**Hand-over after the customer visit: slit valve for a wafer transfer chamber**

The customer builds wafer tools and needs a pneumatic slit valve insert, 400 a year. It has no body of its own. It hangs under the transfer chamber, reaches up into a pocket and shuts the port against the chamber wall.

**Fixed by the chamber**
- Port 50 x 480 mm in a flat front wall, with 16 mm of seat all round. Its middle is 103 mm above the mounting face.
- Mounting face: twelve M10 holes in two rows 63 mm apart, at 143, 187.5 and 275 mm either side of the middle. The wall stands 18 mm in front of the rows' midline.
- In the front row at 222 mm, a 10 H7 hole and a matching slot, 15 mm deep.
- The pocket is 160 mm high. They will cut the rest of it to suit us.

**Room below the face:** 420 mm high, 95 mm front to back, 650 mm long at the face, and 210 mm either side of the middle lower down.

**Duty**
- Port fully clear when open.
- Tight at 1e-7 mbar, also with one bar on either side. It moves only at equal pressures.
- Stays where it is, open or shut, if the air fails.
- Each stroke within 3 s, for a million cycles.
- No rubbing parts in the vacuum.
- 5 to 60 °C, with a bake at 150 °C.

**Services:** dry air at 0.49 MPa through 6 mm tube, and a 24 V signal for each end position on a nine-pin D-sub.

**Service:** the seal must be changeable without disturbing the drive. One technician should be able to lift the insert, so 25 kg at most.

**Cost:** works cost about 3,500 euros.

**Our shop:** CNC turning and milling, a clean assembly room and a leak tester. Regular suppliers do castings, forgings, sheet metal, rubber and plastic moulding, grinding, wire erosion, heat treatment, plating, vacuum welding, springs and standard pneumatics.

# The design

**What the port asks of the gate**

1. **Gate and lift.** A bead line of 502 x 66 mm clears the port by 11 mm at the ends and 8 mm above and below. It sits on a gate of 508 x 72 mm. To uncover the port, the gate must drop 50 + 11 = 61 mm. I take 65, which leaves nearly 4 mm below the port's lower edge.

2. **Loads.** One bar on the bead's area is 502 x 66 x 0.1 = 3.3 kN. Squeezing the bead takes an estimated 4.6 kN. With a bar coming through the port, pressure and remaining squeeze add up to an estimated 6.1 kN. I design for 6.6 kN.

**Reaching a flat wall without rubbing**

3. **Lift, then tilt.** A gate that only slides would drag its seal along the wall. A toggle behind the gate would put sliding joints in the vacuum. Instead, one stem lifts the gate and then rocks about a pivot on the air side. Only a bellows has to follow it.

4. **One stem.** Two stems would allow a thinner gate but need two welded bellows, and the cost aim speaks against that. The price is a gate that bends at its ends. It is 40 mm thick beside the stem and 16 at the ends, and the bead rises 0.4 mm toward the ends to make up for the bending.

5. **Levers.** The gate's middle is 190 mm above the pivot and the cam pin 130 mm below it. At 6.6 kN the cam carries 6.6 x 190/130 = 9.6 kN and the pivot 16.2 kN. A cam throw of 3 mm moves the gate 4.4 mm. Of that, 1.5 is running gap, and about 1.6 goes into play and elastic give (estimated). The remaining 1.3 mm squeezes 7 mm of rubber by 19%. The gate leans back 0.7° on the stem so that it meets the wall square when tilted and loaded.

**Force within 95 mm of depth**

6. **Two cylinders beside the stem.** A single cylinder of equal force needs a 65 mm bore and must stand below the linkage. Even without the crossbar and manifold, its 85 mm stroke and 24 mm piston take the height to 364 - 38 + 109 = 435 mm, and 420 is allowed. Two 50 mm bores with 20 mm rods fit alongside. At 0.49 MPa they close with 2 x 1,649 x 0.49 = 1,616 N. They are bored straight into the side frames, which also carry the guides, so no separate cylinder bodies are bought.

7. **One stroke, two motions.** The rods pull up a crossbar and cam fork. Two springs, preloaded to 360 N against an estimated lift load of 250 N, carry the stem along. After 65 mm the pivot rollers meet the ends of their guide slots. The fork goes on for 20 mm and an arc in it pushes the stem's tail back. The arc flattens as the seal force grows and ends in a dwell.

8. **Side force stays off the rods.** While closing, the cam pushes sideways with 4.6 x 190/130 = 6.7 kN. Carried by the rod bushes at a friction of 0.1, that would cost 670 N. The cam already needs an estimated 1.4 kN of the 1.62. Two rails on the fork therefore run on backup rollers, level with the cam rollers when the gate is shut.

**Staying put without air**

9. **End locks.** Vacuum pulls the bellows up with about 270 N (58 mm mean diameter), so an open gate would rise if the air failed. A sprung pin in each side wall catches the crossbar with 4 mm of overlap, one pin for each end position. The air that drives the gate away from an end also draws back that end's pin. The pins have 1 mm of play, and the cam's dwell covers it.

**The vacuum boundary**

10. **Bellows.** It has 72 folds of 0.1 mm 17-4PH foil, so 65 mm of lift is 0.9 mm a fold. Its upper end sits in a 40 mm deep well in the 59 mm flange, which saves that much height. Its rings are 316L. The fixed ring is screwed down over an O-ring, so the welded stem unit can be taken out.

11. **Stem.** 316LN, 44 mm thick. Above the collar it sees 6,600 x 167 / 8,363 = 132 MPa. The weakest section is the tongue below the gate, with about 160 MPa against a yield of about 280.

12. **Gate joint.** The FKM seal is vulcanised to the gate. Two vented M8 screws hold the gate on the stem's tongue, and a shim sets the squeeze for each valve.

**Making 400 a year**

- Flange, gate, side frames, manifold and slide body: milled from 6061. At this volume casting tools don't pay, and wrought plate avoids porosity in the vacuum wall. The crossbar is 7075.
- Cylinder bores: honed and hard anodised. Air galleries are straight drillings.
- Stem, rings, pistons, caps, glands, rods and pins: turned. Rods, glands, locating pins and roller pins are also ground. The pivot pin is hardened and tempered before grinding.
- Cam fork and guides: 16MnCr5, milled and case hardened. The guides and rails are then ground and the cam is wire-cut.
- Covers and shims: laser cut. Bumpers: die cut from sheet.
- Bought: NATV12 track rollers, O-rings, bushes, magnets, reed switches, speed controllers, connector and screws.

**Order of assembly**

1. Weld stem, rings and bellows, then leak-test them.
2. Press pins and dowels into the flange. Screw in the stem unit over its O-ring.
3. Add slide body, pivot pin, springs, cam fork, cam pin and rollers. A jig holds the fork against the springs.
4. Build each side frame with cylinder, lock, backup roller and guide. Bring the guides over the pivot rollers, raise the frames onto the dowels and screw them up.
5. Fit the crossbar and tighten it with the rails on the backup rollers.
6. Add switches, connector, manifold and speed controllers.
7. Lay in the bonnet O-ring, screw on the gate, choose its shim on a dummy seat, and fit the covers.

**Check against the brief**

- Port clear when open: met, by nearly 4 mm, or about 2.7 if the lock's play is taken up.
- Chamber interfaces: met. Bolt holes and pins are drawn to the chamber's pattern, with the wall 18 mm in front of the rows' midline. The gate's middle rises to 402 + 65 - 364 = 103 mm and its top to 139 of the pocket's 160. The pins stand 12 mm proud for holes 15 deep.
- Room: met. 364 mm high of 420, 85 deep of 95, 584 long of 650, and 186 of 210 from the middle to the end of the speed controllers.
- Tight at 1e-7 mbar: to be tested. With one bar through the port the squeeze falls to an estimated 14%, and 12.5% at the gate's ends. A bar on the chamber side presses the gate onto its seat.
- Strength at 6.6 kN: the stem holds a single load, at 160 of 280 MPa. The pivot pin is the hardest worked piece, with about 880 MPa if the slide body gives it no support, so it is hardened and tempered to 44 HRC, for a yield of about 1,200 MPa. Each closing at 4.6 kN still puts up to 613 MPa into it, so fatigue of the pin and of the stem's fillets must be worked out before release. The rollers and guides need a proof load.
- Holding without air: to be tested. The 4 mm overlap holds the crossbar once a pin is out, but the pins' light springs must overcome the drag of their O-rings every time. When air returns, the port for the end where the gate stands must be fed first, to unload the pin.
- 3 s a stroke: to be tested. The main air holes are 4 to 5 mm.
- A million cycles: to be tested, bellows and seal above all.
- No rubbing in the vacuum: met for the drive, which slides and rolls on the air side only. The bead's running gap is to be tested: it shrinks to 0.7 mm at the lower corners, and play in the drive takes some of that, so the frames must be set true.
- Air at 0.49 MPa: to be tested. A hard seal may need 1.5 of the 1.62 kN.
- 6 mm tube, 24 V signals and D-sub: met, with push-in elbows for the tube and a 24 V reed switch for each end, wired to a nine-pin D-sub.
- 5 to 60 °C: to be tested.
- 150 °C bake: to be tested, and only with the speed controllers unscrewed; they stand 60 °C.
- Seal change: met, with two screws once the insert is off the chamber. The new gate needs its shim chosen afresh on a dummy seat.
- 25 kg: missed, at 25.6 kg. The flange, side frames and stiff stem weigh most. The insert needs two people or a hoist. The covers are aluminium, because steel ones would add 2 x 253 x 299 x 2 mm x 5.2 g/cm³ = 1.6 kg. Before release, the flange's ends must give up 1 kg, which leaves 0.4 kg in hand, once it is worked out how much stiffness they can spare. The model still has the full flange ends.
- Works cost: not costed. The single bellows, the bores in the frames and the straight galleries serve it. Prices for 400 a year have yet to be gathered and set against the 3,500 euros.

design.py (build123d, millimetres) builds the pieces and their assembly, and ends with product, the parts list, where each made piece names the folder of its shop programs. Its other words: bodies: what moves as one, the first standing still; joins: how the copies of a body hold; joints: a tree, each at 0 in the pose drawn; after: joints that move first; holds_by: the pair that keeps a setting, or hand, or load; loose: taken away before the rest moves; flexible: thin and springy; stops: copies that meet at the end of a range; followers: pushed along until they touch; springs: their two ends; order: each copy with the way it comes from, and how far; show: about six seconds of the product at work; stands: false if it is held, hung or bolted down; mounted: what a wall, door or bench holds; along: threaded on before the wire is fixed; pushed: stays until it is moved on; part_of: the larger machine; yearly: how many are made in a year; spec: the ratings, loads, sizes and flows of such a product; harnesses: wires and cables with their ends, holds and runs, cut to length. Part 1 of 2:

FILE: design.py
"""Pneumatic slit valve insert: two cylinders lift the gate, then a cam tilts it onto the chamber wall and locks."""
import math

from build123d import *


# Actuator box
BOX_W, BOX_D, BOX_H = 266, 76, 305
RIM, SOLE = 6, 5  # the frame's edge beside and below the covers
COVER_T, COVER_GAP, COVER_R = 2, 0.3, 2
CORE_D = BOX_D - 2 * COVER_T
COVER_TOP_SCREW, COVER_LOW_SCREW = (113, 301), (97.5, 10.5)
COVER_SCREWS = [(s * x, z) for x, z in (COVER_TOP_SCREW, COVER_LOW_SCREW) for s in (-1, 1)]
COVER_HOLE, COVER_SINK, COVER_SCREW_L, COVER_TAP = 3.6, 6.3, 8, 7  # ISO 7046 M3 in ISO 15065 countersinks

# Bonnet flange
FLANGE_L, FLANGE_D, FLANGE_T, FLANGE_R, FLANGE_CHAMFER = 584, 85, 59, 4, 0.6
FLANGE_Y = (BOX_D - FLANGE_D) / 2  # flush with the box behind
FLANGE_TOP = BOX_H + FLANGE_T
CHANNEL_X, CHANNEL_W, CHANNEL_FRONT, CHANNEL_UNDER = 237.5, 25, 3, 7.5
BOLT_ROW, BOLT_SINK = 31.5, (19, 20)  # for ISO 4762 M10 on ISO 7092 washers
BOLTS = [(s * x, FLANGE_Y + t * BOLT_ROW) for x in (143, 187.5, 275) for s in (-1, 1) for t in (-1, 1)]
JACKS, JACK_TAP = [(s * 277.5, FLANGE_Y) for s in (-1, 1)], 16  # M8 jacking threads
PINS = [(s * 222, FLANGE_Y - BOLT_ROW) for s in (-1, 1)]
PIN_D, PIN_PROUD, PIN_SUNK, PIN_NOSE = 10, 12, 14, 3
PIN_PLAY = 0.02  # f7, for an H7 hole and an H7 slot in the chamber
WELL_L, WELL_W, WELL_R, WELL_DEPTH, STEM_BORE = 94, 71, 12, 40, 49  # takes the bellows
BONNET_CORD, BONNET_GROOVE_W, BONNET_MOUTH, BONNET_GROOVE_DEPTH = 3.53, 5.6, 3.1, 2.7  # AS568-280 in a dovetail, 24% squeeze
BONNET_HALF = [(268.5, -26.5, 12), (268.5, 17, 12), (140, 17, 60), (60, 31, 60)]  # x, y, corner radius; 2 or more of land on the chamber

# Gate
GATE_L, GATE_H, GATE_R = 508, 72, 19
GATE_Z = FLANGE_TOP + 2 + GATE_H / 2
GATE_FRONT, GATE_BACK, GATE_END_T, GATE_CROWN = 21, 19, 16, 90  # thick in the middle, thinner outward
SEAL_W, SEAL_ROOT, BEAD_H, BEAD_R = 6, 4.5, 2.5, 0.8
BEAD_CAMBER = 0.4  # the bead is higher at the ends, where the gate bends away
WALL_GAP = 1.5  # from the bead to the chamber wall during the lift
SEAT_Y, TONGUE_W, TONGUE_UP, TONGUE_GRIP, SOCKET_R = 2.5, 40, 17, 13, 6  # the flanks and the end of the stem's tongue locate the gate
WALL_Y = SEAT_Y - GATE_FRONT - BEAD_H - WALL_GAP
GATE_SCREWS, GATE_TAP, GATE_CORE = (-18, 6), 14, 16.5
SHIM_T, SHIM_H = 0.5, 44  # picked from 0.3 to 0.8 to set the squeeze on a dummy seat

# Motion
LIFT, CAM_TRAVEL, CAM_THROW, TILT = 65, 20, 3, 1.3
LEAN = 0.7  # the gate leans back, so that it lies square on the wall when the stem is tilted and loaded
STROKE = LIFT + CAM_TRAVEL
PIVOT_Z, CAM_Z = 212, 82
CAM_CLOSING = [(CAM_THROW, 1 - CAM_TRAVEL), (0, -3)]  # ends of the long arc in the roller's path that squeezes the seal; a dwell lies beyond each
CAM_OPENING = [(CAM_THROW, -CAM_TRAVEL - 1), (CAM_THROW + 0.4, -CAM_TRAVEL - 1), (CAM_THROW + 0.4, -13), (0.4, -1), (0, 0)]  # peels the seal off at 14 degrees

# Stem and bellows
STEM_D, HUB_D, TAIL_W, ROOT_R = 44, 58, 18, 3
COLLAR_D = 55  # the moving ring is welded on this collar's edge, away from the bending stress
WALL_FLAT, WALL_FLAT_LOW = 20.5, -126  # the stem's front clears the chamber wall and the bonnet groove; from the gate's seat
TONGUE_LOW = -GATE_H / 2 - ROOT_R
STEM_LOW, STEM_TOP, SHOULDER, FLAT_TOP = CAM_Z - 14 - PIVOT_Z, GATE_Z + TONGUE_UP + 1 - PIVOT_Z, 16, -24  # from the pivot
BELLOWS_ID, BELLOWS_OD = 48, 68
LIP_T, LIP_H, NECK_D, NECK_BORE = 0.3, 3, 64, 61  # weld lip of both rings, three diaphragms thick
MOVING_T, RING_T, RING_D, RING_FLATS, RING_TAP = 4, 8, 89, 69, 10
RING_SCREWS = [(s * 31, t * 25) for s in (-1, 1) for t in (-1, 1)]
RING_SEAL, RING_GROOVE_W, RING_GROOVE_DEPTH = (54, 3), 4, 2.3
RING_Z = BOX_H + WELL_DEPTH
BELLOWS_Z = PIVOT_Z + SHOULDER + MOVING_T + LIP_H
BELLOWS_L = RING_Z - RING_T - LIP_H - BELLOWS_Z

# Rollers, guides, slide body, cam fork and crossbar
AXLE_D, AXLE_PLAY, ROLLER_D, ROLLER_W, TRACK_W = 12, 0.02, 32, 15, 32.1  # NATV12
CLIP_D, CLIP_SLOT, AXLE_END = 11.5, 1.1, 3  # DIN 471, 12 x 1
GUIDE_X, GUIDE_T, GUIDE_W, GUIDE_LOW, GUIDE_TOP, GUIDE_TAP = 40, 15, 64, -14, LIFT + 27, 12
GUIDE_L, GUIDE_MID, GUIDE_R = GUIDE_TOP - GUIDE_LOW, (GUIDE_TOP + GUIDE_LOW) / 2, 3
GUIDE_SCREWS = [(s * 24, z) for z in (GUIDE_LOW + 9, GUIDE_TOP - 9) for s in (-1, 1)]
SLIDE_W, SLIDE_D, SLIDE_R, SLIDE_TOP, SLIDE_LOW, SLIDE_FLOOR = 2 * GUIDE_X - 0.3, 66, 3, SHOULDER - 1, -45, -28
SLIDE_GAP, SLIDE_ARCH = TAIL_W + 1, SLIDE_FLOOR + 2
SPRING_X, SPRING_OD, SPRING_WIRE, SPRING_COILS, SPRING_L, SPRING_FREE = 22.5, 23, 2.8, 13, 75, 106  # the pair lifts 360 N before the cam moves
FORK_W, FORK_D, FORK_H, FORK_R, FORK_BASE, FORK_GAP, FORK_Z, FORK_TAP = 72, 62, 71, 3, 8, TAIL_W + 0.3, 38, 11
FORK_SCREWS = [(s * 24, t * 24) for s in (-1, 1) for t in (-1, 1)]
RAIL_X, RAIL_Y, RAIL_LEAD, RAIL_ANGLE = GUIDE_X + GUIDE_T - 0.5, 20, 12, 5  # the fork's rails pass the cam's side force to two backup rollers
RAIL_ROOT = RAIL_X - ROLLER_W
BACKUP_Y, BACKUP_Z, BACKUP_SUNK = RAIL_Y - ROLLER_D / 2, CAM_Z + LIFT, 22  # level with the cam rollers, so the rods only pull and push
SPRING_SEAT = (SPRING_OD + 1, 3)
SPRING_Z = FORK_Z + FORK_H - SPRING_SEAT[1]
SPRING_POCKET = (SPRING_SEAT[0], SPRING_Z + SPRING_L - PIVOT_Z - SLIDE_LOW)
BAR_Z, BAR_H, BAR_L, BAR_ARM_W, BAR_HUB_L, BAR_HUB_W, BAR_R = 26, 20, 224, 34, 136, 66, 9
BAR_CHANNEL, BAR_RAMP, RAMP_ANGLE = 2 * RAIL_X + 4, 4.5, 30  # the ramps push the lock pins back if no air does

# Cylinders, bored in the side frames; x from the cylinder's axis
CYL_X, BORE, ROD_D, ROD_PLAY = 97, 50, 20, 0.1
FRAME_IN, FRAME_OUT, WALL_X = -47, BOX_W / 2 - CYL_X, 16
SKIRT_Z, BLOCK_Z, FLOOR_Z, LEAD_IN = SOLE + 0.1, 136, 174, (0.5, 2)
MOUTH_D, MOUTH_Z, MOUTH_CONE = 52, BOX_H - 17, 4  # the cross hole opens here, clear of the piston's seal on its way in
GUIDE_SEAT = GUIDE_X + GUIDE_T - CYL_X
RELIEF_W, RELIEF_DEPTH, RELIEF_Z = 26, 5, PIVOT_Z - 16  # clears the pivot pin's ends and the rollers' hubs
TIES, TIE_Z, TIE_TAP = [(x, s * 30) for x in (-18, 10) for s in (-1, 1)], 169, 17
REBATE_DEPTH, REBATE_R = 11.5, 3  # open room for the tie screws' heads and the switch leads
DOWELS, DOWEL_D, DOWEL_L, DOWEL_SUNK, DOWEL_PLAY = [(-30.5, -14), (28, 20)], 8, 20, 12, 0.02  # m6, pressed into the flange; F7 in the frame
GLAND_D, GLAND_L, GLAND_FLANGE, GLAND_SEAL_Z, ROD_SEAL_Z = 30, 29, 3, -10, -3
BORES = [(MOUTH_D, BOX_H, MOUTH_Z, LEAD_IN), (BORE, MOUTH_Z, FLOOR_Z, ((MOUTH_D - BORE) / 2, MOUTH_CONE)), (GLAND_D, FLOOR_Z, BLOCK_Z, LEAD_IN)]
GLAND_PRESS, GLAND_BORE, BUSH_OD, BUSH_L = 0.05, ROD_D + 0.2, 23, 20  # ISO 3547 bush
BUMPER_OD, BUMPER_ID, BUMPER_T = 36, 22, 2
PISTON_D, PISTON_H, PISTON_Z = BORE - 0.4, 24, FLOOR_Z + GLAND_FLANGE + BUMPER_T
PISTON_SEAL, CAP_SEAL, ROD_SEAL, GLAND_SEAL = (44, 3), (47, 3), (20, 2.5), (27, 2)  # O-rings, bore x cord; those that slide are squeezed 12%
ROD_GROOVE, GLAND_GROOVE = (24.3, 3.15), (GLAND_SEAL[0], 3)  # diameter, width
BAND_GROOVE, SEAL_GROOVE, MAGNET_GROOVE, CAP_GROOVE = (47, 5), (44.7, 4), (44, 4), (CAP_SEAL[0], 4)
BAND_Z, PISTON_SEAL_Z, MAGNET_Z = 5, 12, 19
ROD_Z, ROD_TAP, STUD_D, STUD_L, STUD_RELIEF = BAR_Z + BAR_H, 19, 12, 22, (9.4, 4)
ROD_L = PISTON_Z - ROD_Z
ROD_AF, ROD_FLAT_L, SPANNER_X, SPANNER_HOLE = 17, 11, 14, (4, 5)  # a spanner holds the rod, and a pin spanner the piston
CAP_COLLAR_D, CAP_SEAT_D, CAP_COLLAR, CAP_SPIGOT, CAP_SEAL_Z, CAP_PLAY = 54, 54.5, 4, 10, -6, 0.08
CAP_FLOAT = 0.2  # under the collar: the frame seats on the flange alone, and air holds the cap up
CAP_L = BOX_H - (PISTON_Z + PISTON_H + BUMPER_T + STROKE)

# Air: the front port opens the gate and the rear port closes it
OPEN_Y, CLOSE_Y, PORT_Z = -23, 1, 15
PORT_YS = (OPEN_Y, CLOSE_Y)
G18, G14 = 9.728, 13.157  # ISO 228 G1/8 and G1/4, each on a sealing ring
MANIFOLD_H, MANIFOLD_L, PORT_TAP = 24, BOX_W - 2 * RIM - 0.4, 8
MAIN_D, GALLERY_D, GALLERY_X, CROSS_Y, CROSS_Z, PLUG_TAP = 5, 4, 21, -22.5, BOX_H - 13, 7
GALLERIES = [(OPEN_Y, CROSS_Z + 3), (CLOSE_Y, FLOOR_Z + 3)]  # to above and below the piston
MAIN_L, CROSS_L, PORT_HOLE = MANIFOLD_L / 2 + CYL_X + GALLERY_X + GALLERY_D, 31, 15
RISER_SEAL, RISER_SEAT = (5, 1.5), (8, 1.15)
RISERS = [(s * (CYL_X + GALLERY_X), y) for s in (1, -1) for y in PORT_YS]
FOOT_SCREWS, FOOT_TAP = [(23, -11), (23, 24)], 15
ADAPTER_AF, ADAPTER_HEX, ADAPTER_NECK, ADAPTER_STUD, ADAPTER_TAP = 18, 14, (14, 5.5), 7, 9  # ISO 16030 port
ADAPTER_RELIEF, ADAPTER_RING_T = (8.4, 1.5), 1
PORT_RING_T = 2
CONTROLLER_X = MANIFOLD_L / 2 + ADAPTER_RING_T + ADAPTER_NECK[1] + ADAPTER_HEX
ELBOW_X, ELBOW_H, ELBOW_SWIVEL = 12, 24, (8, 32)

# End locks: a sprung pin in each side wall catches the crossbar; from 2 bar, the air that drives away from that end draws it back
LOCK_D, LOCK_BORE, LOCK_STROKE, LOCK_PLAY = 10, 20, 5, 1
OPEN_LOCK = (CLOSE_Y + LOCK_BORE / 2, BAR_Z + BAR_H + LOCK_PLAY + LOCK_D / 2)  # y, z; on the right, where its bore meets the closing gallery
SHUT_LOCK = (OPEN_Y + LOCK_BORE / 2, BAR_Z + STROKE - LOCK_PLAY - LOCK_D / 2)  # on the left, where its bore meets the opening gallery
LOCK_FLOOR, LOCK_LID, LOCK_STOP = 6, FRAME_OUT - WALL_X - COVER_T, (13, 1)  # from the wall's inner face
LOCK_LOW, LOCK_TOP, LOCK_LEAD_IN = LOCK_FLOOR + LOCK_STOP[1], LOCK_LID - LOCK_STROKE, (0.6, 1)
LOCK_SEAL, LOCK_GROOVE, NOSE_SEAL, NOSE_GROOVE = (17, 1.5), (17.4, 2), (10, 1.5), (12.6, 2)
LOCK_SPRING_OD, LOCK_SPRING_WIRE, LOCK_SPRING_COILS, LOCK_SPRING_L, LOCK_SPRING_FREE = 7, 0.9, 11, 19.5, 28
LOCK_POCKET = (LOCK_SPRING_OD + 0.5, LOCK_SPRING_L - LOCK_STROKE)
LOCK_COVER_D, LOCK_VENT, LOCK_SCREWS = 42, 2.5, [(-15, 0), (15, 0)]

# Signals
DSUB_Y, DSUB_Z = -30, 98
DSUB_POSTS, DSUB_FLANGE_T, DSUB_WINDOW, UNC4 = 25, 1, (11.4, 20, 3), 2.845  # IEC 60807-3 size E, 4-40 UNC posts
DSUB_SHELL, DSUB_PITCH, DSUB_ROW, DSUB_CUP = (8.4, 17.7), 2.77, 1.42, 8
DSUB_DEPTH, LEAD_SLOT = 4.5, (18, 6)  # the leads pass in front of the air gallery
SLOT_XS, SLOT_NECK, SLOT_W, SLOT_LIP, SLOT_DEPTH = (1, -8), 5, 7, 2, 5  # T-slots for the switches
SWITCH_L, SWITCH_SCREW = 26, 9
SWITCH_ZS = (PISTON_Z + MAGNET_Z, PISTON_Z + MAGNET_Z + STROKE)
CLAMP_Y, CLAMP_Z, CLAMP_ARM, CLAMP_BORE, CLAMP_T, CLAMP_TAP = -21, 120, 9.5, 3, 1.2, 9

# Fits and threads
PRESS, SLIP = 0.03, 0.05
PITCH = {UNC4: 0.635, 3: 0.5, 4: 0.7, 5: 0.8, 6: 1, 8: 1.25, G18: 0.907, 10: 1.5, 12: 1.75, G14: 1.337}
CORE = {UNC4: 2.25, 3: 2.5, 4: 3.3, 5: 4.2, 6: 5, 8: 6.8, G18: 8.8, 10: 8.5, 12: 10.2, G14: 11.8}
CLEAR = {3: 3.4, 5: 5.5, 6: 6.6, 8: 9, 10: 11}
SINK = {5: (10, 5.5), 6: (11, 7), 8: (15, 9), 10: (18, 11)}

UP, DOWN = (Align.CENTER, Align.CENTER, Align.MIN), (Align.CENTER, Align.CENTER, Align.MAX)
FRONT, REAR, RIGHT, LEFT, UNDER = Rot(90, 0, 0), Rot(-90, 0, 0), Rot(0, 90, 0), Rot(0, -90, 0), Rot(180, 0, 0)
GATE_SEAT = Pos(0, SEAT_Y, GATE_Z - PIVOT_Z) * Rot(-LEAN, 0, 0)
RAIL_TIP = Pos(0, RAIL_Y, FORK_H - RAIL_LEAD) * Rot(-RAIL_ANGLE, 0, 0)


def drill(d, depth):
    Cylinder(d / 2, depth, align=DOWN, mode=Mode.SUBTRACT)


def core_depth(d, depth):
    return depth + 3 * PITCH[d]


def tap(d, depth, drilled=None):
    drill(d, depth)
    drill(CORE[d], drilled or core_depth(d, depth))


def lead_in(d, width, depth):
    Cone(d / 2, d / 2 + width, depth, align=DOWN, mode=Mode.SUBTRACT)


def counterbore(d, through):
    drill(CLEAR[d], through)
    drill(*SINK[d])


def make_ring(outer, inner, height, align=UP):
    with BuildPart() as ring:
        Cylinder(outer / 2, height, align=align)
        Hole(inner / 2)
    return ring.part


def groove(surface, size, z):
    root, width = size
    with Locations((0, 0, z)):
        add(make_ring(max(surface, root), min(surface, root), width, Align.CENTER), mode=Mode.SUBTRACT)


def rim(piece, z):
    """The largest round edge at a height."""
    return piece.edges().filter_by(GeomType.CIRCLE).filter_by_position(Axis.Z, z - 0.01, z + 0.01).sort_by(SortBy.RADIUS)[-1]


def rounded_outline(points):
    """A polygon from x, y and the radius of each corner."""
    with BuildSketch() as outline:
        Polygon(*[(x, y) for x, y, _ in points], align=None)
        for x, y, r in points:
            if r:
                fillet(outline.vertices().sort_by_distance((x, y, 0))[0], r)
    return outline.sketch


def both_sides(half):
    return half + [(-x, *rest) for x, *rest in reversed(half)]


def bonnet_path():
    return rounded_outline(both_sides(BONNET_HALF)).wire()


def bonnet_bends():
    """The groove is open at its bends, where the dovetail cutter goes in and out."""
    edges = bonnet_path().edges()
    return [Face(bend.offset_2d(BONNET_GROOVE_W / 2)) for bend in Wire.combine(edges - edges.filter_by(Axis.X))]


def dovetail():
    return both_sides([(BONNET_GROOVE_W / 2, FLANGE_T - BONNET_GROOVE_DEPTH), (BONNET_MOUTH / 2, FLANGE_T), (BONNET_MOUTH / 2, FLANGE_T + 1)])


def channel(depth):
    mouth = CHANNEL_W / 2 + FLANGE_CHAMFER
    return both_sides([(mouth + 1, -1), (CHANNEL_W / 2, FLANGE_CHAMFER), (CHANNEL_W / 2, depth)])


def stem_opening():
    """Flat in front, in line with the chamber wall, so that the bonnet groove keeps its inner land."""
    with BuildSketch() as opening:
        Circle(STEM_BORE / 2)
        split(bisect_by=Plane.ZX.offset(WALL_Y))
        fillet(opening.vertices().group_by(Axis.Y)[0], 10)
    return opening.sketch


def make_flange():
    with BuildPart() as flange:
        with BuildSketch(), Locations((0, FLANGE_Y)):
            RectangleRounded(FLANGE_L, FLANGE_D, FLANGE_R)
        extrude(amount=FLANGE_T)
        chamfer(flange.edges().filter_by(Plane.XY), FLANGE_CHAMFER)
        with BuildSketch(Plane.XZ), Locations((-CHANNEL_X, 0), (CHANNEL_X, 0)):
            Polygon(*channel(CHANNEL_UNDER), align=None)
        extrude(amount=FLANGE_D, both=True, mode=Mode.SUBTRACT)
        with BuildSketch(), Locations(*[(s * CHANNEL_X, FLANGE_Y - FLANGE_D / 2) for s in (-1, 1)]):
            Polygon(*channel(CHANNEL_FRONT), align=None)
        extrude(amount=FLANGE_T, mode=Mode.SUBTRACT)
        with BuildSketch():
            RectangleRounded(WELL_L, WELL_W, WELL_R)
        extrude(amount=WELL_DEPTH, mode=Mode.SUBTRACT)
        extrude(stem_opening(), amount=FLANGE_T, mode=Mode.SUBTRACT)
        for bend in bonnet_bends():
            extrude(Pos(0, 0, FLANGE_T) * bend, amount=BONNET_GROOVE_DEPTH, dir=(0, 0, -1), mode=Mode.SUBTRACT)
        for run in bonnet_path().edges().filter_by(Axis.X):
            with BuildSketch(Plane(run.center(), x_dir=(0, 1, 0), z_dir=(1, 0, 0))):
                Polygon(*dovetail(), align=None)
            extrude(amount=run.length / 2, both=True, mode=Mode.SUBTRACT)
        with Locations(*BOLTS), Locations(UNDER):
            drill(CLEAR[10], FLANGE_T)
            drill(*BOLT_SINK)
        with Locations(*JACKS), Locations(UNDER):
            drill(8, FLANGE_T)
            drill(CLEAR[8], FLANGE_T - JACK_TAP)
        with Locations(*PINS), Locations((0, 0, FLANGE_T)):
            drill(PIN_D, PIN_SUNK)
        with Locations(*RING_SCREWS), Locations(Pos(0, 0, WELL_DEPTH) * UNDER):
            tap(5, RING_TAP)
        for s in (-1, 1):
            with Locations(Pos(s * CYL_X, 0) * UNDER):
                drill(CAP_SEAT_D, CAP_COLLAR)
                with Locations(*[(s * x, -y) for x, y in DOWELS]):
                    drill(DOWEL_D, DOWEL_SUNK + 1)
                with Locations(*[(s * x, y) for x, y in TIES]):
                    tap(6, TIE_TAP)
    return flange.part


def make_locating_pin():
    with BuildPart() as pin:
        Cylinder((PIN_D + PRESS) / 2, PIN_SUNK - 1, align=UP)
        Cylinder((PIN_D - PIN_PLAY) / 2, PIN_SUNK + PIN_PROUD, align=UP)
        fillet(rim(pin, PIN_SUNK + PIN_PROUD), PIN_NOSE)
        chamfer(rim(pin, 0), 0.5)
    return pin.part


def make_gate():
    with BuildPart() as gate:
        with BuildSketch(Plane.XZ.offset(GATE_FRONT)):
            RectangleRounded(GATE_L, GATE_H, GATE_R)
        extrude(amount=-GATE_FRONT - GATE_BACK)
        with BuildSketch(Plane.XZ.offset(GATE_FRONT)):  # rebate for the seal
            Rectangle(GATE_L, GATE_H)
            RectangleRounded(GATE_L - 2 * SEAL_W, GATE_H - 2 * SEAL_W, GATE_R - SEAL_W, mode=Mode.SUBTRACT)
        extrude(amount=-SEAL_ROOT, mode=Mode.SUBTRACT)
        with BuildSketch():  # the back tapers
            Polygon((GATE_CROWN / 2, GATE_BACK), (GATE_L / 2, GATE_END_T - GATE_FRONT), (GATE_L / 2, GATE_BACK), align=None)
            mirror(about=Plane.YZ)
        extrude(amount=GATE_H / 2, both=True, mode=Mode.SUBTRACT)
        with BuildSketch(Plane.XZ), Locations((0, TONGUE_UP)):  # socket for the tongue
            RectangleRounded(TONGUE_W, GATE_H, SOCKET_R, align=(Align.CENTER, Align.MAX))
        extrude(amount=-GATE_BACK, mode=Mode.SUBTRACT)
        with Locations(*[Pos(0, 0, z) * REAR for z in GATE_SCREWS]):
            tap(8, GATE_TAP, GATE_CORE)
    return gate.part


def make_gate_seal():
    x, y, z = (GATE_L - SEAL_W) / 2, -GATE_FRONT, (GATE_H - SEAL_W) / 2
    with BuildPart() as seal:
        with BuildLine() as path:
            FilletPolyline(*[(s * x, y - s * BEAD_CAMBER, t * z) for s, t in ((-1, -1), (1, -1), (1, 1), (-1, 1))], radius=GATE_R - SEAL_W / 2)
        with BuildSketch(Plane(path.line @ 0, x_dir=(0, 0, 1), z_dir=path.line % 0)) as bead:
            with Locations((0, BEAD_R - BEAD_CAMBER)):
                RegularPolygon(BEAD_H + BEAD_CAMBER, 3, rotation=90)
            fillet(bead.vertices().sort_by(Axis.Y)[-1], BEAD_R)
        sweep(path=path.line)
        split(bisect_by=Plane.YZ)
        mirror(about=Plane.YZ)
        with BuildSketch(Plane.XZ.offset(GATE_FRONT)):
            RectangleRounded(GATE_L, GATE_H, GATE_R)
            offset(amount=-SEAL_W, mode=Mode.SUBTRACT)
        extrude(amount=-SEAL_ROOT)
    return seal.part


def shim_outline():
    with BuildSketch() as outline, Locations((0, sum(GATE_SCREWS) / 2)):
        RectangleRounded(TONGUE_W - 1, SHIM_H, SOCKET_R)
    return outline.sketch


def make_gate_shim():
    with BuildPart() as shim:
        extrude(shim_outline(), amount=SHIM_T)
        with Locations(*[(0, z) for z in GATE_SCREWS]):
            Hole(CLEAR[8] / 2)
    return shim.part


def stem_front():
    """What is cut from the stem's front: y and z from the gate's seat, and corner radii."""
    return [(SHIM_T, GATE_H / 2, 0), (-STEM_D, GATE_H / 2, 0), (-STEM_D, WALL_FLAT_LOW, 0), (-WALL_FLAT, WALL_FLAT_LOW, ROOT_R),
            (-WALL_FLAT, TONGUE_LOW, 0), (SHIM_T, TONGUE_LOW, ROOT_R)]


def tongue_surround():
    """What is cut from the tongue's flanks and end: x and z from the gate's seat, and corner radii."""
    flank, r = (TONGUE_W - SLIP) / 2, SOCKET_R + 1
    return both_sides([(flank, TONGUE_UP, r), (flank, -GATE_H / 2 - r, r), (TONGUE_W, -GATE_H / 2 - r, r), (TONGUE_W, GATE_H / 2, r)])


def make_stem():
    with BuildPart() as stem:
        Cylinder(STEM_D / 2, STEM_TOP, align=UP)
        Cylinder(COLLAR_D / 2, SHOULDER + MOVING_T, align=UP)
        fillet(stem.edges().filter_by(GeomType.CIRCLE).group_by(Axis.Z)[1].sort_by(SortBy.RADIUS)[0], ROOT_R)
        with Locations((0, 0, STEM_LOW)):
            Cylinder((HUB_D - SLIP) / 2, SHOULDER - STEM_LOW, align=UP)
        chamfer(rim(stem, STEM_LOW), 1)
        for plane, points in ((Plane.YZ, stem_front()), (Plane.XZ, tongue_surround())):
            extrude(GATE_SEAT * plane.location * rounded_outline(points), amount=STEM_D, both=True, mode=Mode.SUBTRACT)
        with BuildSketch(Plane.XZ):  # flats of the tail
            with Locations((TAIL_W / 2, FLAT_TOP)):
                RectangleRounded(HUB_D, -STEM_LOW, ROOT_R, align=(Align.MIN, Align.MAX))
            mirror(about=Plane.YZ)
        extrude(amount=HUB_D, both=True, mode=Mode.SUBTRACT)
        with Locations(RIGHT, Pos(0, 0, CAM_Z - PIVOT_Z) * RIGHT):
            Hole(AXLE_D / 2)
        with Locations(*[GATE_SEAT * Pos(0, TONGUE_GRIP + SINK[8][1], z) * REAR for z in GATE_SCREWS]):
            counterbore(8, STEM_D)
    return stem.part


def weld_lip(z):
    with Locations((0, 0, z + LIP_H)):
        Cylinder(NECK_D / 2, LIP_H, align=DOWN)
        Cylinder(BELLOWS_OD / 2, LIP_T, align=DOWN)


def make_fixed_ring():
    with BuildPart() as ring:
        with BuildSketch():
            Circle(RING_D / 2)
            Rectangle(RING_D, RING_FLATS, mode=Mode.INTERSECT)
        extrude(amount=RING_T)
        weld_lip(RING_T)
        Hole(STEM_BORE / 2)
        add(make_ring(RING_SEAL[0] + 2 * RING_GROOVE_W, RING_SEAL[0], RING_GROOVE_DEPTH), mode=Mode.SUBTRACT)
        with Locations(*RING_SCREWS):
            Hole(CLEAR[5] / 2)
    return ring.part


def make_moving_ring():
    with BuildPart() as ring:
        Cylinder(NECK_D / 2, MOVING_T, align=UP)
        weld_lip(MOVING_T)
        Hole((COLLAR_D + SLIP) / 2)
        with Locations((0, 0, MOVING_T + LIP_H)):  # room for the weld bead under the first diaphragm
            drill(NECK_BORE, LIP_H)
    return ring.part


def make_slide_body():
    with BuildPart() as body:
        with BuildSketch(Plane.XY.offset(SLIDE_LOW)):
            RectangleRounded(SLIDE_W, SLIDE_D, SLIDE_R)
        extrude(amount=SLIDE_TOP - SLIDE_LOW)
        with Locations((0, 0, SLIDE_TOP)):
            drill(HUB_D, SLIDE_TOP - SLIDE_FLOOR)
        with Locations((0, 0, SLIDE_LOW)):  # two legs straddle the tail and take the springs
            Box(SLIDE_GAP, SLIDE_D, SLIDE_ARCH - SLIDE_LOW, align=UP, mode=Mode.SUBTRACT)
            with Locations(Pos(-SPRING_X, 0) * UNDER, Pos(SPRING_X, 0) * UNDER):
                drill(*SPRING_POCKET)
        with Locations(RIGHT):
            Hole(AXLE_D / 2)
    return body.part


def make_axle(between):
    end = between / 2 + ROLLER_W + AXLE_END
    with BuildPart() as axle:
        Cylinder((AXLE_D - AXLE_PLAY) / 2, 2 * end)
        chamfer([rim(axle, -end), rim(axle, end)], 0.5)
        for s in (-1, 1):
            groove(AXLE_D, (CLIP_D, CLIP_SLOT), s * (end - AXLE_END + CLIP_SLOT / 2))
    return axle.part


def make_pivot_pin():
    return make_axle(SLIDE_W)


def make_cam_pin():
    return make_axle(TAIL_W)


def make_backup_pin():
    end = ROLLER_W + AXLE_END
    with BuildPart() as pin:
        with Locations((0, 0, -BACKUP_SUNK)):
            Cylinder((AXLE_D + PRESS) / 2, BACKUP_SUNK - 1, align=UP)
            Cylinder((AXLE_D - AXLE_PLAY) / 2, BACKUP_SUNK + end, align=UP)
        chamfer([rim(pin, -BACKUP_SUNK), rim(pin, end)], 0.5)
        groove(AXLE_D, (CLIP_D, CLIP_SLOT), ROLLER_W + CLIP_SLOT / 2)
    return pin.part


def guide_track():
    with BuildSketch(Plane.YZ) as track, Locations((0, (LIFT + GUIDE_LOW - GUIDE_R) / 2)):  # open below; its upper end stops the lift
        SlotCenterToCenter(LIFT - GUIDE_LOW + GUIDE_R, TRACK_W, rotation=90)
    return track.sketch


def make_guide():
    with BuildPart() as guide:
        with BuildSketch(Plane.YZ), Locations((0, GUIDE_MID)):
            RectangleRounded(GUIDE_W - SLIP, GUIDE_L, GUIDE_R)
        extrude(amount=GUIDE_T)
        extrude(guide_track(), amount=GUIDE_T, mode=Mode.SUBTRACT)
        with Locations(*[Pos(0, y, z) * LEFT for y, z in GUIDE_SCREWS]):
            counterbore(5, GUIDE_T)
    return guide.part


def cam_track():
    with BuildSketch(Plane.YZ.shift_origin((0, 0, CAM_Z - FORK_Z))) as track:
        with BuildLine():
            TangentArc(*CAM_CLOSING, tangent=(0, 1))
            Polyline(CAM_CLOSING[0], *CAM_OPENING, CAM_CLOSING[1])
        make_face()
        offset(amount=TRACK_W / 2)
    return track.sketch


def make_cam_fork():
    with BuildPart() as fork:
        with BuildSketch():
            RectangleRounded(2 * RAIL_X, FORK_D, FORK_R)
        extrude(amount=FORK_H)
        with BuildSketch():  # the cheeks are cut back to leave the rails
            with Locations((FORK_W / 2, RAIL_Y)):
                RectangleRounded(RAIL_X, FORK_D, FORK_R, align=(Align.MIN, Align.MAX))
            mirror(about=Plane.YZ)
        extrude(amount=FORK_H, mode=Mode.SUBTRACT)
        with Locations(RAIL_TIP), GridLocations(2 * RAIL_ROOT + RAIL_X, 0, 2, 1):  # their lead-in
            Box(RAIL_X, RAIL_LEAD, FORK_H, align=(Align.CENTER, Align.MAX, Align.MIN), mode=Mode.SUBTRACT)
        with BuildSketch(Plane.XZ), Locations((0, FORK_BASE)):
            RectangleRounded(FORK_GAP, FORK_H, 1, align=(Align.CENTER, Align.MIN))
        extrude(amount=FORK_D, both=True, mode=Mode.SUBTRACT)
        extrude(cam_track(), amount=FORK_W, both=True, mode=Mode.SUBTRACT)
        with Locations((-SPRING_X, 0, FORK_H), (SPRING_X, 0, FORK_H)):
            drill(*SPRING_SEAT)
        with Locations(*FORK_SCREWS), Locations(UNDER):
            tap(6, FORK_TAP)
    return fork.part


def crossbar_outline():
    quarter = [(BAR_L / 2, BAR_ARM_W / 2, 2), (BAR_HUB_L / 2, BAR_ARM_W / 2, BAR_R), (BAR_HUB_L / 2, BAR_HUB_W / 2, 5)]
    return rounded_outline(both_sides([(x, -y, r) for x, y, r in reversed(quarter)] + quarter))


def make_crossbar():
    with BuildPart() as bar:
        extrude(crossbar_outline(), amount=BAR_H)
        with Locations((0, 0, FORK_Z - BAR_Z)):
            Box(BAR_CHANNEL, BAR_HUB_W, BAR_H, align=UP, mode=Mode.SUBTRACT)
        with Locations(Pos(BAR_L / 2 - BAR_RAMP, 0) * Rot(0, 90 + RAMP_ANGLE, 0), Pos(BAR_RAMP - BAR_L / 2, 0, BAR_H) * Rot(0, RAMP_ANGLE - 90, 0)):
            Box(BAR_H, BAR_HUB_W, BAR_H, align=UP, mode=Mode.SUBTRACT)
        with Locations((-CYL_X, 0), (CYL_X, 0)), Locations(UNDER):
            counterbore(10, BAR_H)
        with Locations(*FORK_SCREWS), Locations(UNDER):
            counterbore(6, BAR_H)
    return bar.part


def pivot_relief():
    with BuildSketch(Plane.YZ.offset(GUIDE_SEAT)) as relief, Locations((0, RELIEF_Z)):
        RectangleRounded(RELIEF_W, BOX_H - RELIEF_Z + 10, 9, align=(Align.CENTER, Align.MIN))
    return relief.sketch


def tie_rebate():
    with BuildSketch(Plane.XZ) as rebate, Locations((WALL_X + 1.5, TIE_Z)):
        RectangleRounded(WALL_X - FRAME_IN + 3 * REBATE_R, TIE_Z - BLOCK_Z + REBATE_R, REBATE_R, align=Align.MAX)
    return rebate.sketch


def make_side_frame(lock):
    """What both side frames share: a cylinder block with a wall below it, and an end lock in that wall."""
    from_corner = (Align.MAX, Align.CENTER, Align.MAX)
    with BuildPart() as frame:
        with Locations((FRAME_OUT, 0, BOX_H)):
            Box(FRAME_OUT - FRAME_IN, CORE_D, BOX_H - BLOCK_Z, align=from_corner)
            Box(FRAME_OUT - WALL_X, CORE_D, BOX_H - MANIFOLD_H, align=from_corner)
            Box(RIM, BOX_D, BOX_H - SKIRT_Z, align=from_corner)
        with Locations((GUIDE_SEAT, 0, BOX_H)):
            Box(GUIDE_T, GUIDE_W, BOX_H - BLOCK_Z, align=from_corner, mode=Mode.SUBTRACT)
        extrude(pivot_relief(), amount=RELIEF_DEPTH, mode=Mode.SUBTRACT)
        for s in (-1, 1):
            extrude(Pos(0, s * CORE_D / 2) * tie_rebate(), amount=REBATE_DEPTH, both=True, mode=Mode.SUBTRACT)
        for d, top, low, cone in BORES:
            with Locations((0, 0, top)):
                drill(d, top - low)
                lead_in(d, *cone)
        with Locations((0, 0, BOX_H)):
            with Locations(*TIES):
                drill(CLEAR[6], BOX_H - TIE_Z)
            with Locations(*DOWELS):
                drill(DOWEL_D + DOWEL_PLAY, DOWEL_L - DOWEL_SUNK + 1)
        with Locations(Pos(GUIDE_SEAT, BACKUP_Y, BACKUP_Z) * LEFT):
            drill(AXLE_D, BACKUP_SUNK)
        with Locations(Pos(WALL_X, *lock) * RIGHT):
            groove(LOCK_D, NOSE_GROOVE, LOCK_FLOOR / 2)
            with Locations((0, 0, LOCK_LID)):
                Cylinder(LOCK_COVER_D / 2, COVER_T, align=UP, mode=Mode.SUBTRACT)
                drill(LOCK_D, LOCK_LID)
                drill(LOCK_BORE, LOCK_LID - LOCK_FLOOR)
                lead_in(LOCK_BORE, *LOCK_LEAD_IN)
                with Locations(*LOCK_SCREWS):
                    tap(3, COVER_TAP)
        with Locations(*[Pos(GUIDE_SEAT, y, PIVOT_Z + z) * LEFT for y, z in GUIDE_SCREWS]):
            tap(5, GUIDE_TAP)
        for y, top in GALLERIES:
            with Locations(Pos(GALLERY_X, y, MANIFOLD_H) * UNDER):
                drill(GALLERY_D, top - MANIFOLD_H)
        with Locations(Pos(FRAME_OUT, CROSS_Y, CROSS_Z) * RIGHT):
            drill(CORE[5], CROSS_L)
            drill(5, PLUG_TAP)
        with Locations(*FOOT_SCREWS), Locations(Pos(0, 0, MANIFOLD_H) * UNDER):
            tap(6, FOOT_TAP)
        with Locations((COVER_TOP_SCREW[0] - CYL_X, 0, COVER_TOP_SCREW[1])), Locations(FRONT, REAR), Locations((0, 0, CORE_D / 2)):
            tap(3, COVER_TAP)
    return frame.part


def make_left_frame():
    return make_side_frame(SHUT_LOCK).mirror(Plane.YZ)


def make_right_frame():
    with BuildPart() as frame:
        add(make_side_frame(OPEN_LOCK))
        with BuildSketch(Plane.YZ.offset(FRAME_OUT)), Locations((DSUB_Y, DSUB_Z)):
            RectangleRounded(*DSUB_WINDOW)
        extrude(amount=-DSUB_DEPTH, mode=Mode.SUBTRACT)
        with BuildSketch(Plane.YZ.offset(FRAME_OUT)):
            with Locations((DSUB_Y, DSUB_Z)):
                SlotOverall(*LEAD_SLOT, rotation=90)
            with Locations(*[(y, PORT_Z) for y in PORT_YS]):
                Circle(PORT_HOLE / 2)
        extrude(amount=WALL_X - FRAME_OUT, mode=Mode.SUBTRACT)
        with Locations(*[Pos(FRAME_OUT, DSUB_Y, DSUB_Z + s * DSUB_POSTS / 2) * RIGHT for s in (-1, 1)]):
            tap(UNC4, COVER_TAP)
        with BuildSketch(Plane.XY.offset(TIE_Z)), Locations(*[(x, SLOT_DEPTH - CORE_D / 2) for x in SLOT_XS]):
            Rectangle(SLOT_NECK, SLOT_DEPTH, align=(Align.CENTER, Align.MAX))
            Rectangle(SLOT_W, SLOT_DEPTH - SLOT_LIP, align=(Align.CENTER, Align.MAX))
        extrude(amount=BOX_H - TIE_Z, mode=Mode.SUBTRACT)
        with Locations(Pos(WALL_X, CLAMP_Y - CLAMP_ARM, CLAMP_Z) * LEFT):
            tap(4, CLAMP_TAP)
    return frame.part


def make_manifold():
    with BuildPart() as manifold:
        Box(BOX_W, BOX_D, SOLE, align=UP)
        Box(MANIFOLD_L, CORE_D, MANIFOLD_H, align=UP)
        with Locations(*[Pos(MANIFOLD_L / 2, y, PORT_Z) * RIGHT for y in PORT_YS]):
            tap(G18, PORT_TAP)
            drill(MAIN_D, MAIN_L)
        with Locations(*RISERS), Locations((0, 0, MANIFOLD_H)):
            drill(GALLERY_D, MANIFOLD_H - PORT_Z)
            drill(*RISER_SEAT)
        with Locations(*[Pos(s * (CYL_X + x), y) * UNDER for s in (-1, 1) for x, y in FOOT_SCREWS]):
            counterbore(6, MANIFOLD_H)
        with Locations(*[(x, 0, z) for x, z in COVER_SCREWS[2:]]), Locations(FRONT, REAR), Locations((0, 0, CORE_D / 2)):
            tap(3, COVER_TAP)
    return manifold.part


def make_piston():
    with BuildPart() as piston:
        Cylinder(PISTON_D / 2, PISTON_H, align=UP)
        chamfer([rim(piston, 0), rim(piston, PISTON_H)], 0.5)
        for size, z in ((BAND_GROOVE, BAND_Z), (SEAL_GROOVE, PISTON_SEAL_Z), (MAGNET_GROOVE, MAGNET_Z)):
            groove(BORE, size, z)
        Hole(STUD_D / 2)  # M12, locked and sealed with high-temperature anaerobic sealant
        with Locations((-SPANNER_X, 0, PISTON_H), (SPANNER_X, 0, PISTON_H)):
            drill(*SPANNER_HOLE)
    return piston.part


def make_piston_rod():
    with BuildPart() as rod:
        Cylinder((ROD_D - ROD_PLAY) / 2, ROD_L, align=UP)
        Cylinder(STUD_D / 2, ROD_L + STUD_L, align=UP)
        chamfer([rim(rod, 0), rim(rod, ROD_L + STUD_L)], 1)
        groove(STUD_D, STUD_RELIEF, ROD_L + STUD_RELIEF[1] / 2)
        with Locations(UNDER):
            tap(10, ROD_TAP)
        with GridLocations(ROD_AF + ROD_D, 0, 2, 1):
            Box(ROD_D, ROD_D, ROD_FLAT_L, align=UP, mode=Mode.SUBTRACT)
    return rod.part


def make_gland():
    with BuildPart() as gland:
        Cylinder(BUMPER_OD / 2, GLAND_FLANGE, align=UP)
        Cylinder((GLAND_D + GLAND_PRESS) / 2, GLAND_L, align=DOWN)
        Hole(GLAND_BORE / 2)
        with Locations(Pos(0, 0, -GLAND_L) * UNDER):
            drill(BUSH_OD, BUSH_L)
        ends = gland.edges().filter_by(GeomType.CIRCLE).group_by(Axis.Z)
        chamfer(ends[0] + ends[-1], 0.5)
        groove(BUMPER_OD, GLAND_GROOVE, GLAND_SEAL_Z)
        groove(ROD_D, ROD_GROOVE, ROD_SEAL_Z)
    return gland.part


def make_head_cap():
    with BuildPart() as cap:
        with Locations((0, 0, CAP_FLOAT)):
            Cylinder(CAP_COLLAR_D / 2, CAP_COLLAR - CAP_FLOAT, align=UP)
            Cylinder((MOUTH_D - CAP_PLAY) / 2, CAP_SPIGOT + CAP_FLOAT, align=DOWN)
        Cylinder(BUMPER_OD / 2, CAP_L, align=DOWN)
        chamfer([rim(cap, CAP_COLLAR), rim(cap, -CAP_SPIGOT)], 0.5)
        groove(MOUTH_D, CAP_GROOVE, CAP_SEAL_Z)
    return cap.part


def make_port_adapter():
    neck_d, neck = ADAPTER_NECK
    with BuildPart() as adapter:
        with BuildSketch(Plane.XY.offset(neck)):
            RegularPolygon(ADAPTER_AF / 2, 6, major_radius=False)
        extrude(amount=ADAPTER_HEX)
        with Locations((0, 0, neck)):
            Cone(ADAPTER_AF / 2 + ADAPTER_HEX - 0.2, ADAPTER_AF / 2 - 0.2, ADAPTER_HEX, align=UP, mode=Mode.INTERSECT)
        Cylinder(neck_d / 2, neck, align=UP)
        Cylinder(G18 / 2, ADAPTER_STUD, align=DOWN)
        chamfer(rim(adapter, -ADAPTER_STUD), 0.5)
        groove(G18, ADAPTER_RELIEF, -ADAPTER_RELIEF[1] / 2)
        Hole(MAIN_D / 2)
        with Locations((0, 0, neck + ADAPTER_HEX)):
            tap(G14, ADAPTER_TAP)
    return adapter.part


def cover_outline():
    with BuildSketch() as outline, Locations((0, (BOX_H + SOLE) / 2)):
        RectangleRounded(BOX_W - 2 * (RIM + COVER_GAP), BOX_H - SOLE - 2 * COVER_GAP, COVER_R)
    return outline.sketch


def make_cover():
    with BuildPart() as cover:
        extrude(cover_outline(), amount=COVER_T)
        with Locations(*COVER_SCREWS), Locations((0, 0, COVER_T)):
            CounterSinkHole(COVER_HOLE / 2, COVER_SINK / 2, counter_sink_angle=90)
    return cover.part


def make_lock_pin():
    with BuildPart() as pin:
        with Locations((0, 0, LOCK_TOP)):
            for d, low in ((LOCK_BORE - SLIP, LOCK_LOW), (LOCK_STOP[0], LOCK_FLOOR), (LOCK_D - SLIP, -LOCK_STROKE)):
                Cylinder(d / 2, LOCK_TOP - low, align=DOWN)
            drill(*LOCK_POCKET)
        chamfer([rim(pin, -LOCK_STROKE), rim(pin, LOCK_LOW), rim(pin, LOCK_TOP)], 0.5)
        groove(LOCK_BORE, LOCK_GROOVE, (LOCK_LOW + LOCK_TOP) / 2)
    return pin.part


def lock_cover_outline():
    with BuildSketch() as outline:
        Circle(LOCK_COVER_D / 2 - COVER_GAP)
    return outline.sketch


def make_lock_cover():
    with BuildPart() as cover:
        extrude(lock_cover_outline(), amount=COVER_T)
        Hole(LOCK_VENT / 2)
        with Locations(*LOCK_SCREWS), Locations((0, 0, COVER_T)):
            CounterSinkHole(COVER_HOLE / 2, COVER_SINK / 2, counter_sink_angle=90)
    return cover.part


def make_lock_spring():
    return make_ring(LOCK_SPRING_OD, LOCK_SPRING_OD - 2 * LOCK_SPRING_WIRE, LOCK_SPRING_L)  # the room of its coils


def make_bellows():
    return make_ring(BELLOWS_OD, BELLOWS_ID, BELLOWS_L)  # the room of its folds


def make_spring():
    return make_ring(SPRING_OD, SPRING_OD - 2 * SPRING_WIRE, SPRING_L)  # the room of its coils


def make_bumper():
    return make_ring(BUMPER_OD, BUMPER_ID, BUMPER_T)


# Bought parts


def make_cap_screw(d, length, vent=0):
    head, key = {4: (7, 3), 5: (8.5, 4), 6: (10, 5), 8: (13, 6), 10: (16, 8)}[d]
    with BuildPart() as screw:
        Cylinder(head / 2, d, align=UP)
        Cylinder(d / 2, length, align=DOWN)
        with BuildSketch(Plane.XY.offset(d)):
            RegularPolygon(key / 2, 6, major_radius=False)
        extrude(amount=-0.55 * d, mode=Mode.SUBTRACT)
        if vent:
            Hole(vent / 2)
    return screw.part


def make_set_screw(d, length):
    with BuildPart() as screw:
        Cylinder(d / 2, length, align=DOWN)
        with BuildSketch():
            RegularPolygon(d / 4, 6, major_radius=False)
        extrude(amount=-2, mode=Mode.SUBTRACT)
    return screw.part


def make_cover_screw():
    with BuildPart() as screw:
        Cone(1.5, COVER_SINK / 2, COVER_SINK / 2 - 1.5, align=DOWN)
        Cylinder(2.75, COVER_SCREW_L, align=DOWN, mode=Mode.INTERSECT)
        Cylinder(1.5, COVER_SCREW_L, align=DOWN)
        with BuildSketch(Plane.XZ, Plane.YZ):  # cross recess
            Polygon((-1.6, 0), (-0.5, -1.8), (0.5, -1.8), (1.6, 0), align=None)
        extrude(amount=0.35, both=True, mode=Mode.SUBTRACT)
    return screw.part


def make_o_ring(bore, cord):
    with BuildPart() as ring:
        Torus((bore + cord) / 2, cord / 2)
    return ring.part


def make_bonnet_o_ring():
    with BuildPart() as ring:
        with BuildSketch(Plane.YZ), Locations((BONNET_HALF[0][1], 0)):
            Circle(BONNET_CORD / 2)
        sweep(path=bonnet_path())
    return ring.part


def make_dowel():
    with BuildPart() as dowel:
        Cylinder(DOWEL_D / 2, DOWEL_L, align=UP)
        chamfer(dowel.edges().filter_by(GeomType.CIRCLE), 0.8)
    return dowel.part


def make_magnet():
    root, width = MAGNET_GROOVE
    with BuildPart() as magnet:
        add(make_ring(BORE - 1, root + SLIP, width - SLIP, Align.CENTER))
        split(bisect_by=Plane.XZ.offset(0.2))
    return magnet.part


def make_roller_hub():
    with BuildPart() as hub:
        add(make_ring(24, AXLE_D, ROLLER_W))
        groove(24, (20, ROLLER_W - 3), ROLLER_W / 2)
    return hub.part


def make_roller():
    with BuildPart() as roller, Locations((0, 0, ROLLER_W / 2)):
        add(make_ring(ROLLER_D, 24.4, ROLLER_W - 1, Align.CENTER))
        add(make_ring(ROLLER_D, 20.04, ROLLER_W - 3.1, Align.CENTER))
    return roller.part


def make_circlip():
    with BuildPart() as clip:
        with BuildSketch():
            with Locations((0, 0.4)):
                Circle(7.2)
            Rectangle(10, 9, align=(Align.CENTER, Align.MAX))
            Circle(9, mode=Mode.INTERSECT)
            Circle(CLIP_D / 2, mode=Mode.SUBTRACT)
            Rectangle(3.3, 10, align=(Align.CENTER, Align.MAX), mode=Mode.SUBTRACT)
            with Locations((-3.3, -6.5), (3.3, -6.5)):
                Circle(0.85, mode=Mode.SUBTRACT)
        extrude(amount=1)
    return clip.part


def make_controller_valve():
    with BuildPart() as valve:
        with BuildSketch(Plane.XZ):  # threaded stud, body, needle and knob
            Polygon((0, -6), (G14 / 2, -6), (G14 / 2, 2), (7.5, 2), (7.5, 4), (6, 4), (6, 20), (2.5, 20), (2.5, 33.5), (5, 33.5), (5, 39), (0, 39), align=None)
        revolve(axis=Axis.Z)
        chamfer([rim(valve, 33.5), rim(valve, 39)], 0.5)
        with BuildSketch(Plane.XY.offset(20)):
            RegularPolygon(8.5, 6, major_radius=False, rotation=30)
            Circle(9.4, mode=Mode.INTERSECT)
        extrude(amount=5)
        with Locations((0, 0, 33.5)), PolarLocations(5.1, 24):
            Cylinder(0.35, 6, align=UP, mode=Mode.SUBTRACT)
        with Locations((0, 0, ELBOW_X)):
            drill(MAIN_D, 20)
            Cylinder(2, 12, rotation=(0, 90, 0), mode=Mode.SUBTRACT)
        groove(12, (9, 6), ELBOW_X)
    return valve.part


def make_controller_elbow():
    with BuildPart() as elbow:
        Cylinder(9.25, 16, rotation=(0, 90, 0))
        Cylinder(5, ELBOW_H, align=UP)
        with Locations((0, 0, ELBOW_H)):
            Cylinder(6.4, 13, align=DOWN)
            chamfer([rim(elbow, ELBOW_H), rim(elbow, ELBOW_H - 13)], 0.8)
            with Locations((0, 0, -3)), PolarLocations(6.7, 10):  # ribs
                drill(1.6, 10)
            drill(6, 13)  # push-in socket for 6 mm tube
            drill(4, ELBOW_H)
            add(make_controller_collar(), mode=Mode.SUBTRACT)
        Cylinder(6, 16, rotation=(0, 90, 0), mode=Mode.SUBTRACT)
    return elbow.part


def make_controller_collar():
    with BuildPart() as collar:
        with BuildSketch(Plane.XZ):  # release ring, with a barbed sleeve
            Polygon((3, -4), (3.6, -4), (4, -3), (3.6, -3), (3.6, 0), (5.5, 0), (5.5, 1.5), (5, 2), (3, 2), align=None)
        revolve(axis=Axis.Z)
    return collar.part


def make_controller_nut():
    with BuildPart() as nut:
        add(make_ring(14, 5, 4.5))
        with PolarLocations(7.1, 24):
            Hole(0.45)
    return nut.part


def make_blanking_plug():
    with BuildPart() as plug:
        Cylinder(3, 15, align=DOWN)
        Cone(3, 2, 12, align=UP)
        with Locations((0, 0, 14)):
            Sphere(3.8)
    return plug.part


def d_shape(width, length):
    with BuildSketch() as shape:
        Trapezoid(length, width, 80, rotation=180)
        fillet(shape.vertices(), 2.4)
    return shape.sketch


def make_connector_shell():
    with BuildPart() as shell:
        with BuildSketch():
            RectangleRounded(30.8, 12.5, 1)
            with GridLocations(DSUB_POSTS, 0, 2, 1):
                Circle(1.55, mode=Mode.SUBTRACT)
        extrude(amount=DSUB_FLANGE_T)
        extrude(d_shape(9.2, 18.6), amount=DSUB_FLANGE_T + 6)
        extrude(d_shape(*DSUB_SHELL), amount=DSUB_FLANGE_T + 6, mode=Mode.SUBTRACT)
        with Locations((0, 0, DSUB_FLANGE_T + 3.5)), GridLocations(5, 15.8, 2, 2):  # earthing dimples
            Sphere(3.5, mode=Mode.SUBTRACT)
    return shell.part


def make_connector_insert():
    with BuildPart() as insert:
        with BuildSketch(Plane.XY.offset(DSUB_FLANGE_T)):
            add(d_shape(*DSUB_SHELL))
        extrude(amount=-5)
        for y, count in ((DSUB_ROW, 5), (-DSUB_ROW, 4)):  # pins in front, solder cups behind
            with Locations((0, y, -DSUB_CUP)), GridLocations(DSUB_PITCH, 0, count, 1):
                Cylinder(0.5, DSUB_CUP + 6, align=UP)
    return insert.part

def make_jack_post():
    with BuildPart() as post:
        with BuildSketch():
            RegularPolygon(2.38, 6, major_radius=False, rotation=30)
        extrude(amount=5)
        Cylinder(UNC4 / 2, 5.5, align=DOWN)
        with Locations((0, 0, 5)):
            drill(UNC4, 4)
    return post.part


def make_reed_switch():
    with BuildPart() as switch:
        with BuildSketch():  # its shoulders bear under the slot's lips
            Rectangle(SLOT_W - 0.4, SLOT_DEPTH - SLOT_LIP - 0.2, align=(Align.CENTER, Align.MIN))
            Rectangle(SLOT_NECK - 0.2, SLOT_LIP - 0.3, align=(Align.CENTER, Align.MAX))
        extrude(amount=SWITCH_L / 2, both=True)
        with Locations(Pos(0, 0, SWITCH_SCREW) * FRONT):
            Hole(1.5)
    return switch.part


def make_cable_clip():
    loop = CLAMP_BORE / 2 + CLAMP_T
    with BuildPart() as clip:
        with BuildSketch(Plane.YZ):
            Rectangle(CLAMP_ARM + 5, 2 * CLAMP_T, align=(Align.MAX, Align.MIN))
            with Locations((0, loop)):
                Circle(loop)
                Circle(CLAMP_BORE / 2, mode=Mode.SUBTRACT)
        extrude(amount=5, both=True)
        with Locations((0, -CLAMP_ARM)):
            Hole(2.2)
    return clip.part


if __name__ == "__main__":
    pivot, follower = Pos(0, 0, PIVOT_Z), Pos(0, 0, CAM_Z)
    gate = pivot * GATE_SEAT
    cylinders = [Pos(CYL_X, 0), Pos(-CYL_X, 0)]
    glands = [c * Pos(0, 0, FLOOR_Z) for c in cylinders]
    pistons = [c * Pos(0, 0, PISTON_Z) for c in cylinders]
    caps = [c * Pos(0, 0, BOX_H) for c in cylinders]
    guides = [pivot * Rot(0, 0, a) * Pos(GUIDE_X, 0) for a in (0, 180)]
    rollers = [axle * side * Pos(0, 0, w / 2) for axle, w in ((pivot, SLIDE_W), (follower, TAIL_W)) for side in (RIGHT, LEFT)]
    backups = [Pos(0, BACKUP_Y, BACKUP_Z) * side * Pos(0, 0, -GUIDE_X - GUIDE_T) for side in (LEFT, RIGHT)]
    locks = [Pos(0, *at) * side * Pos(0, 0, CYL_X + WALL_X) for at, side in ((OPEN_LOCK, RIGHT), (SHUT_LOCK, LEFT))]
    covers = [Rot(0, 0, a) * FRONT * Pos(0, 0, CORE_D / 2) for a in (0, 180)]
    cover_holes = [c * Pos(x, z) for c in covers for x, z in COVER_SCREWS] + [k * Pos(x, y, LOCK_LID) for k in locks for x, y in LOCK_SCREWS]
    ports = [Pos(MANIFOLD_L / 2, y, PORT_Z) * RIGHT for y in PORT_YS]
    controllers = [Pos(CONTROLLER_X, y, PORT_Z) for y in PORT_YS]
    elbows = [c * Pos(ELBOW_X, 0) * Rot(a, 0, 0) for c, a in zip(controllers, ELBOW_SWIVEL)]
    connector = Pos(BOX_W / 2, DSUB_Y, DSUB_Z) * RIGHT
    switches = [Pos(CYL_X + x, SLOT_LIP - CORE_D / 2, z) for x, z in zip(SLOT_XS, SWITCH_ZS)]
    assembly = Compound(children=[
        Pos(0, 0, BOX_H) * make_flange(),  # Flange-1
        *[Pos(x, y, FLANGE_TOP - PIN_SUNK) * make_locating_pin() for x, y in PINS],  # Locating pin
        Pos(0, 0, FLANGE_TOP - BONNET_GROOVE_DEPTH + BONNET_CORD / 2) * make_bonnet_o_ring(),  # Bonnet O-ring-1
        gate * make_gate(),  # Gate-1
        gate * make_gate_seal(),  # Gate seal-1
        gate * Pos(0, SHIM_T) * FRONT * make_gate_shim(),  # Gate shim-1
        *[gate * Pos(0, TONGUE_GRIP, z) * REAR * make_cap_screw(8, 25, vent=1.5) for z in GATE_SCREWS],  # Gate screw
        pivot * make_stem(),  # Stem-1
        pivot * Pos(0, 0, SHOULDER) * make_moving_ring(),  # Moving ring-1
        Pos(0, 0, BELLOWS_Z) * make_bellows(),  # Bellows-1
        Pos(0, 0, RING_Z) * UNDER * make_fixed_ring(),  # Fixed ring-1
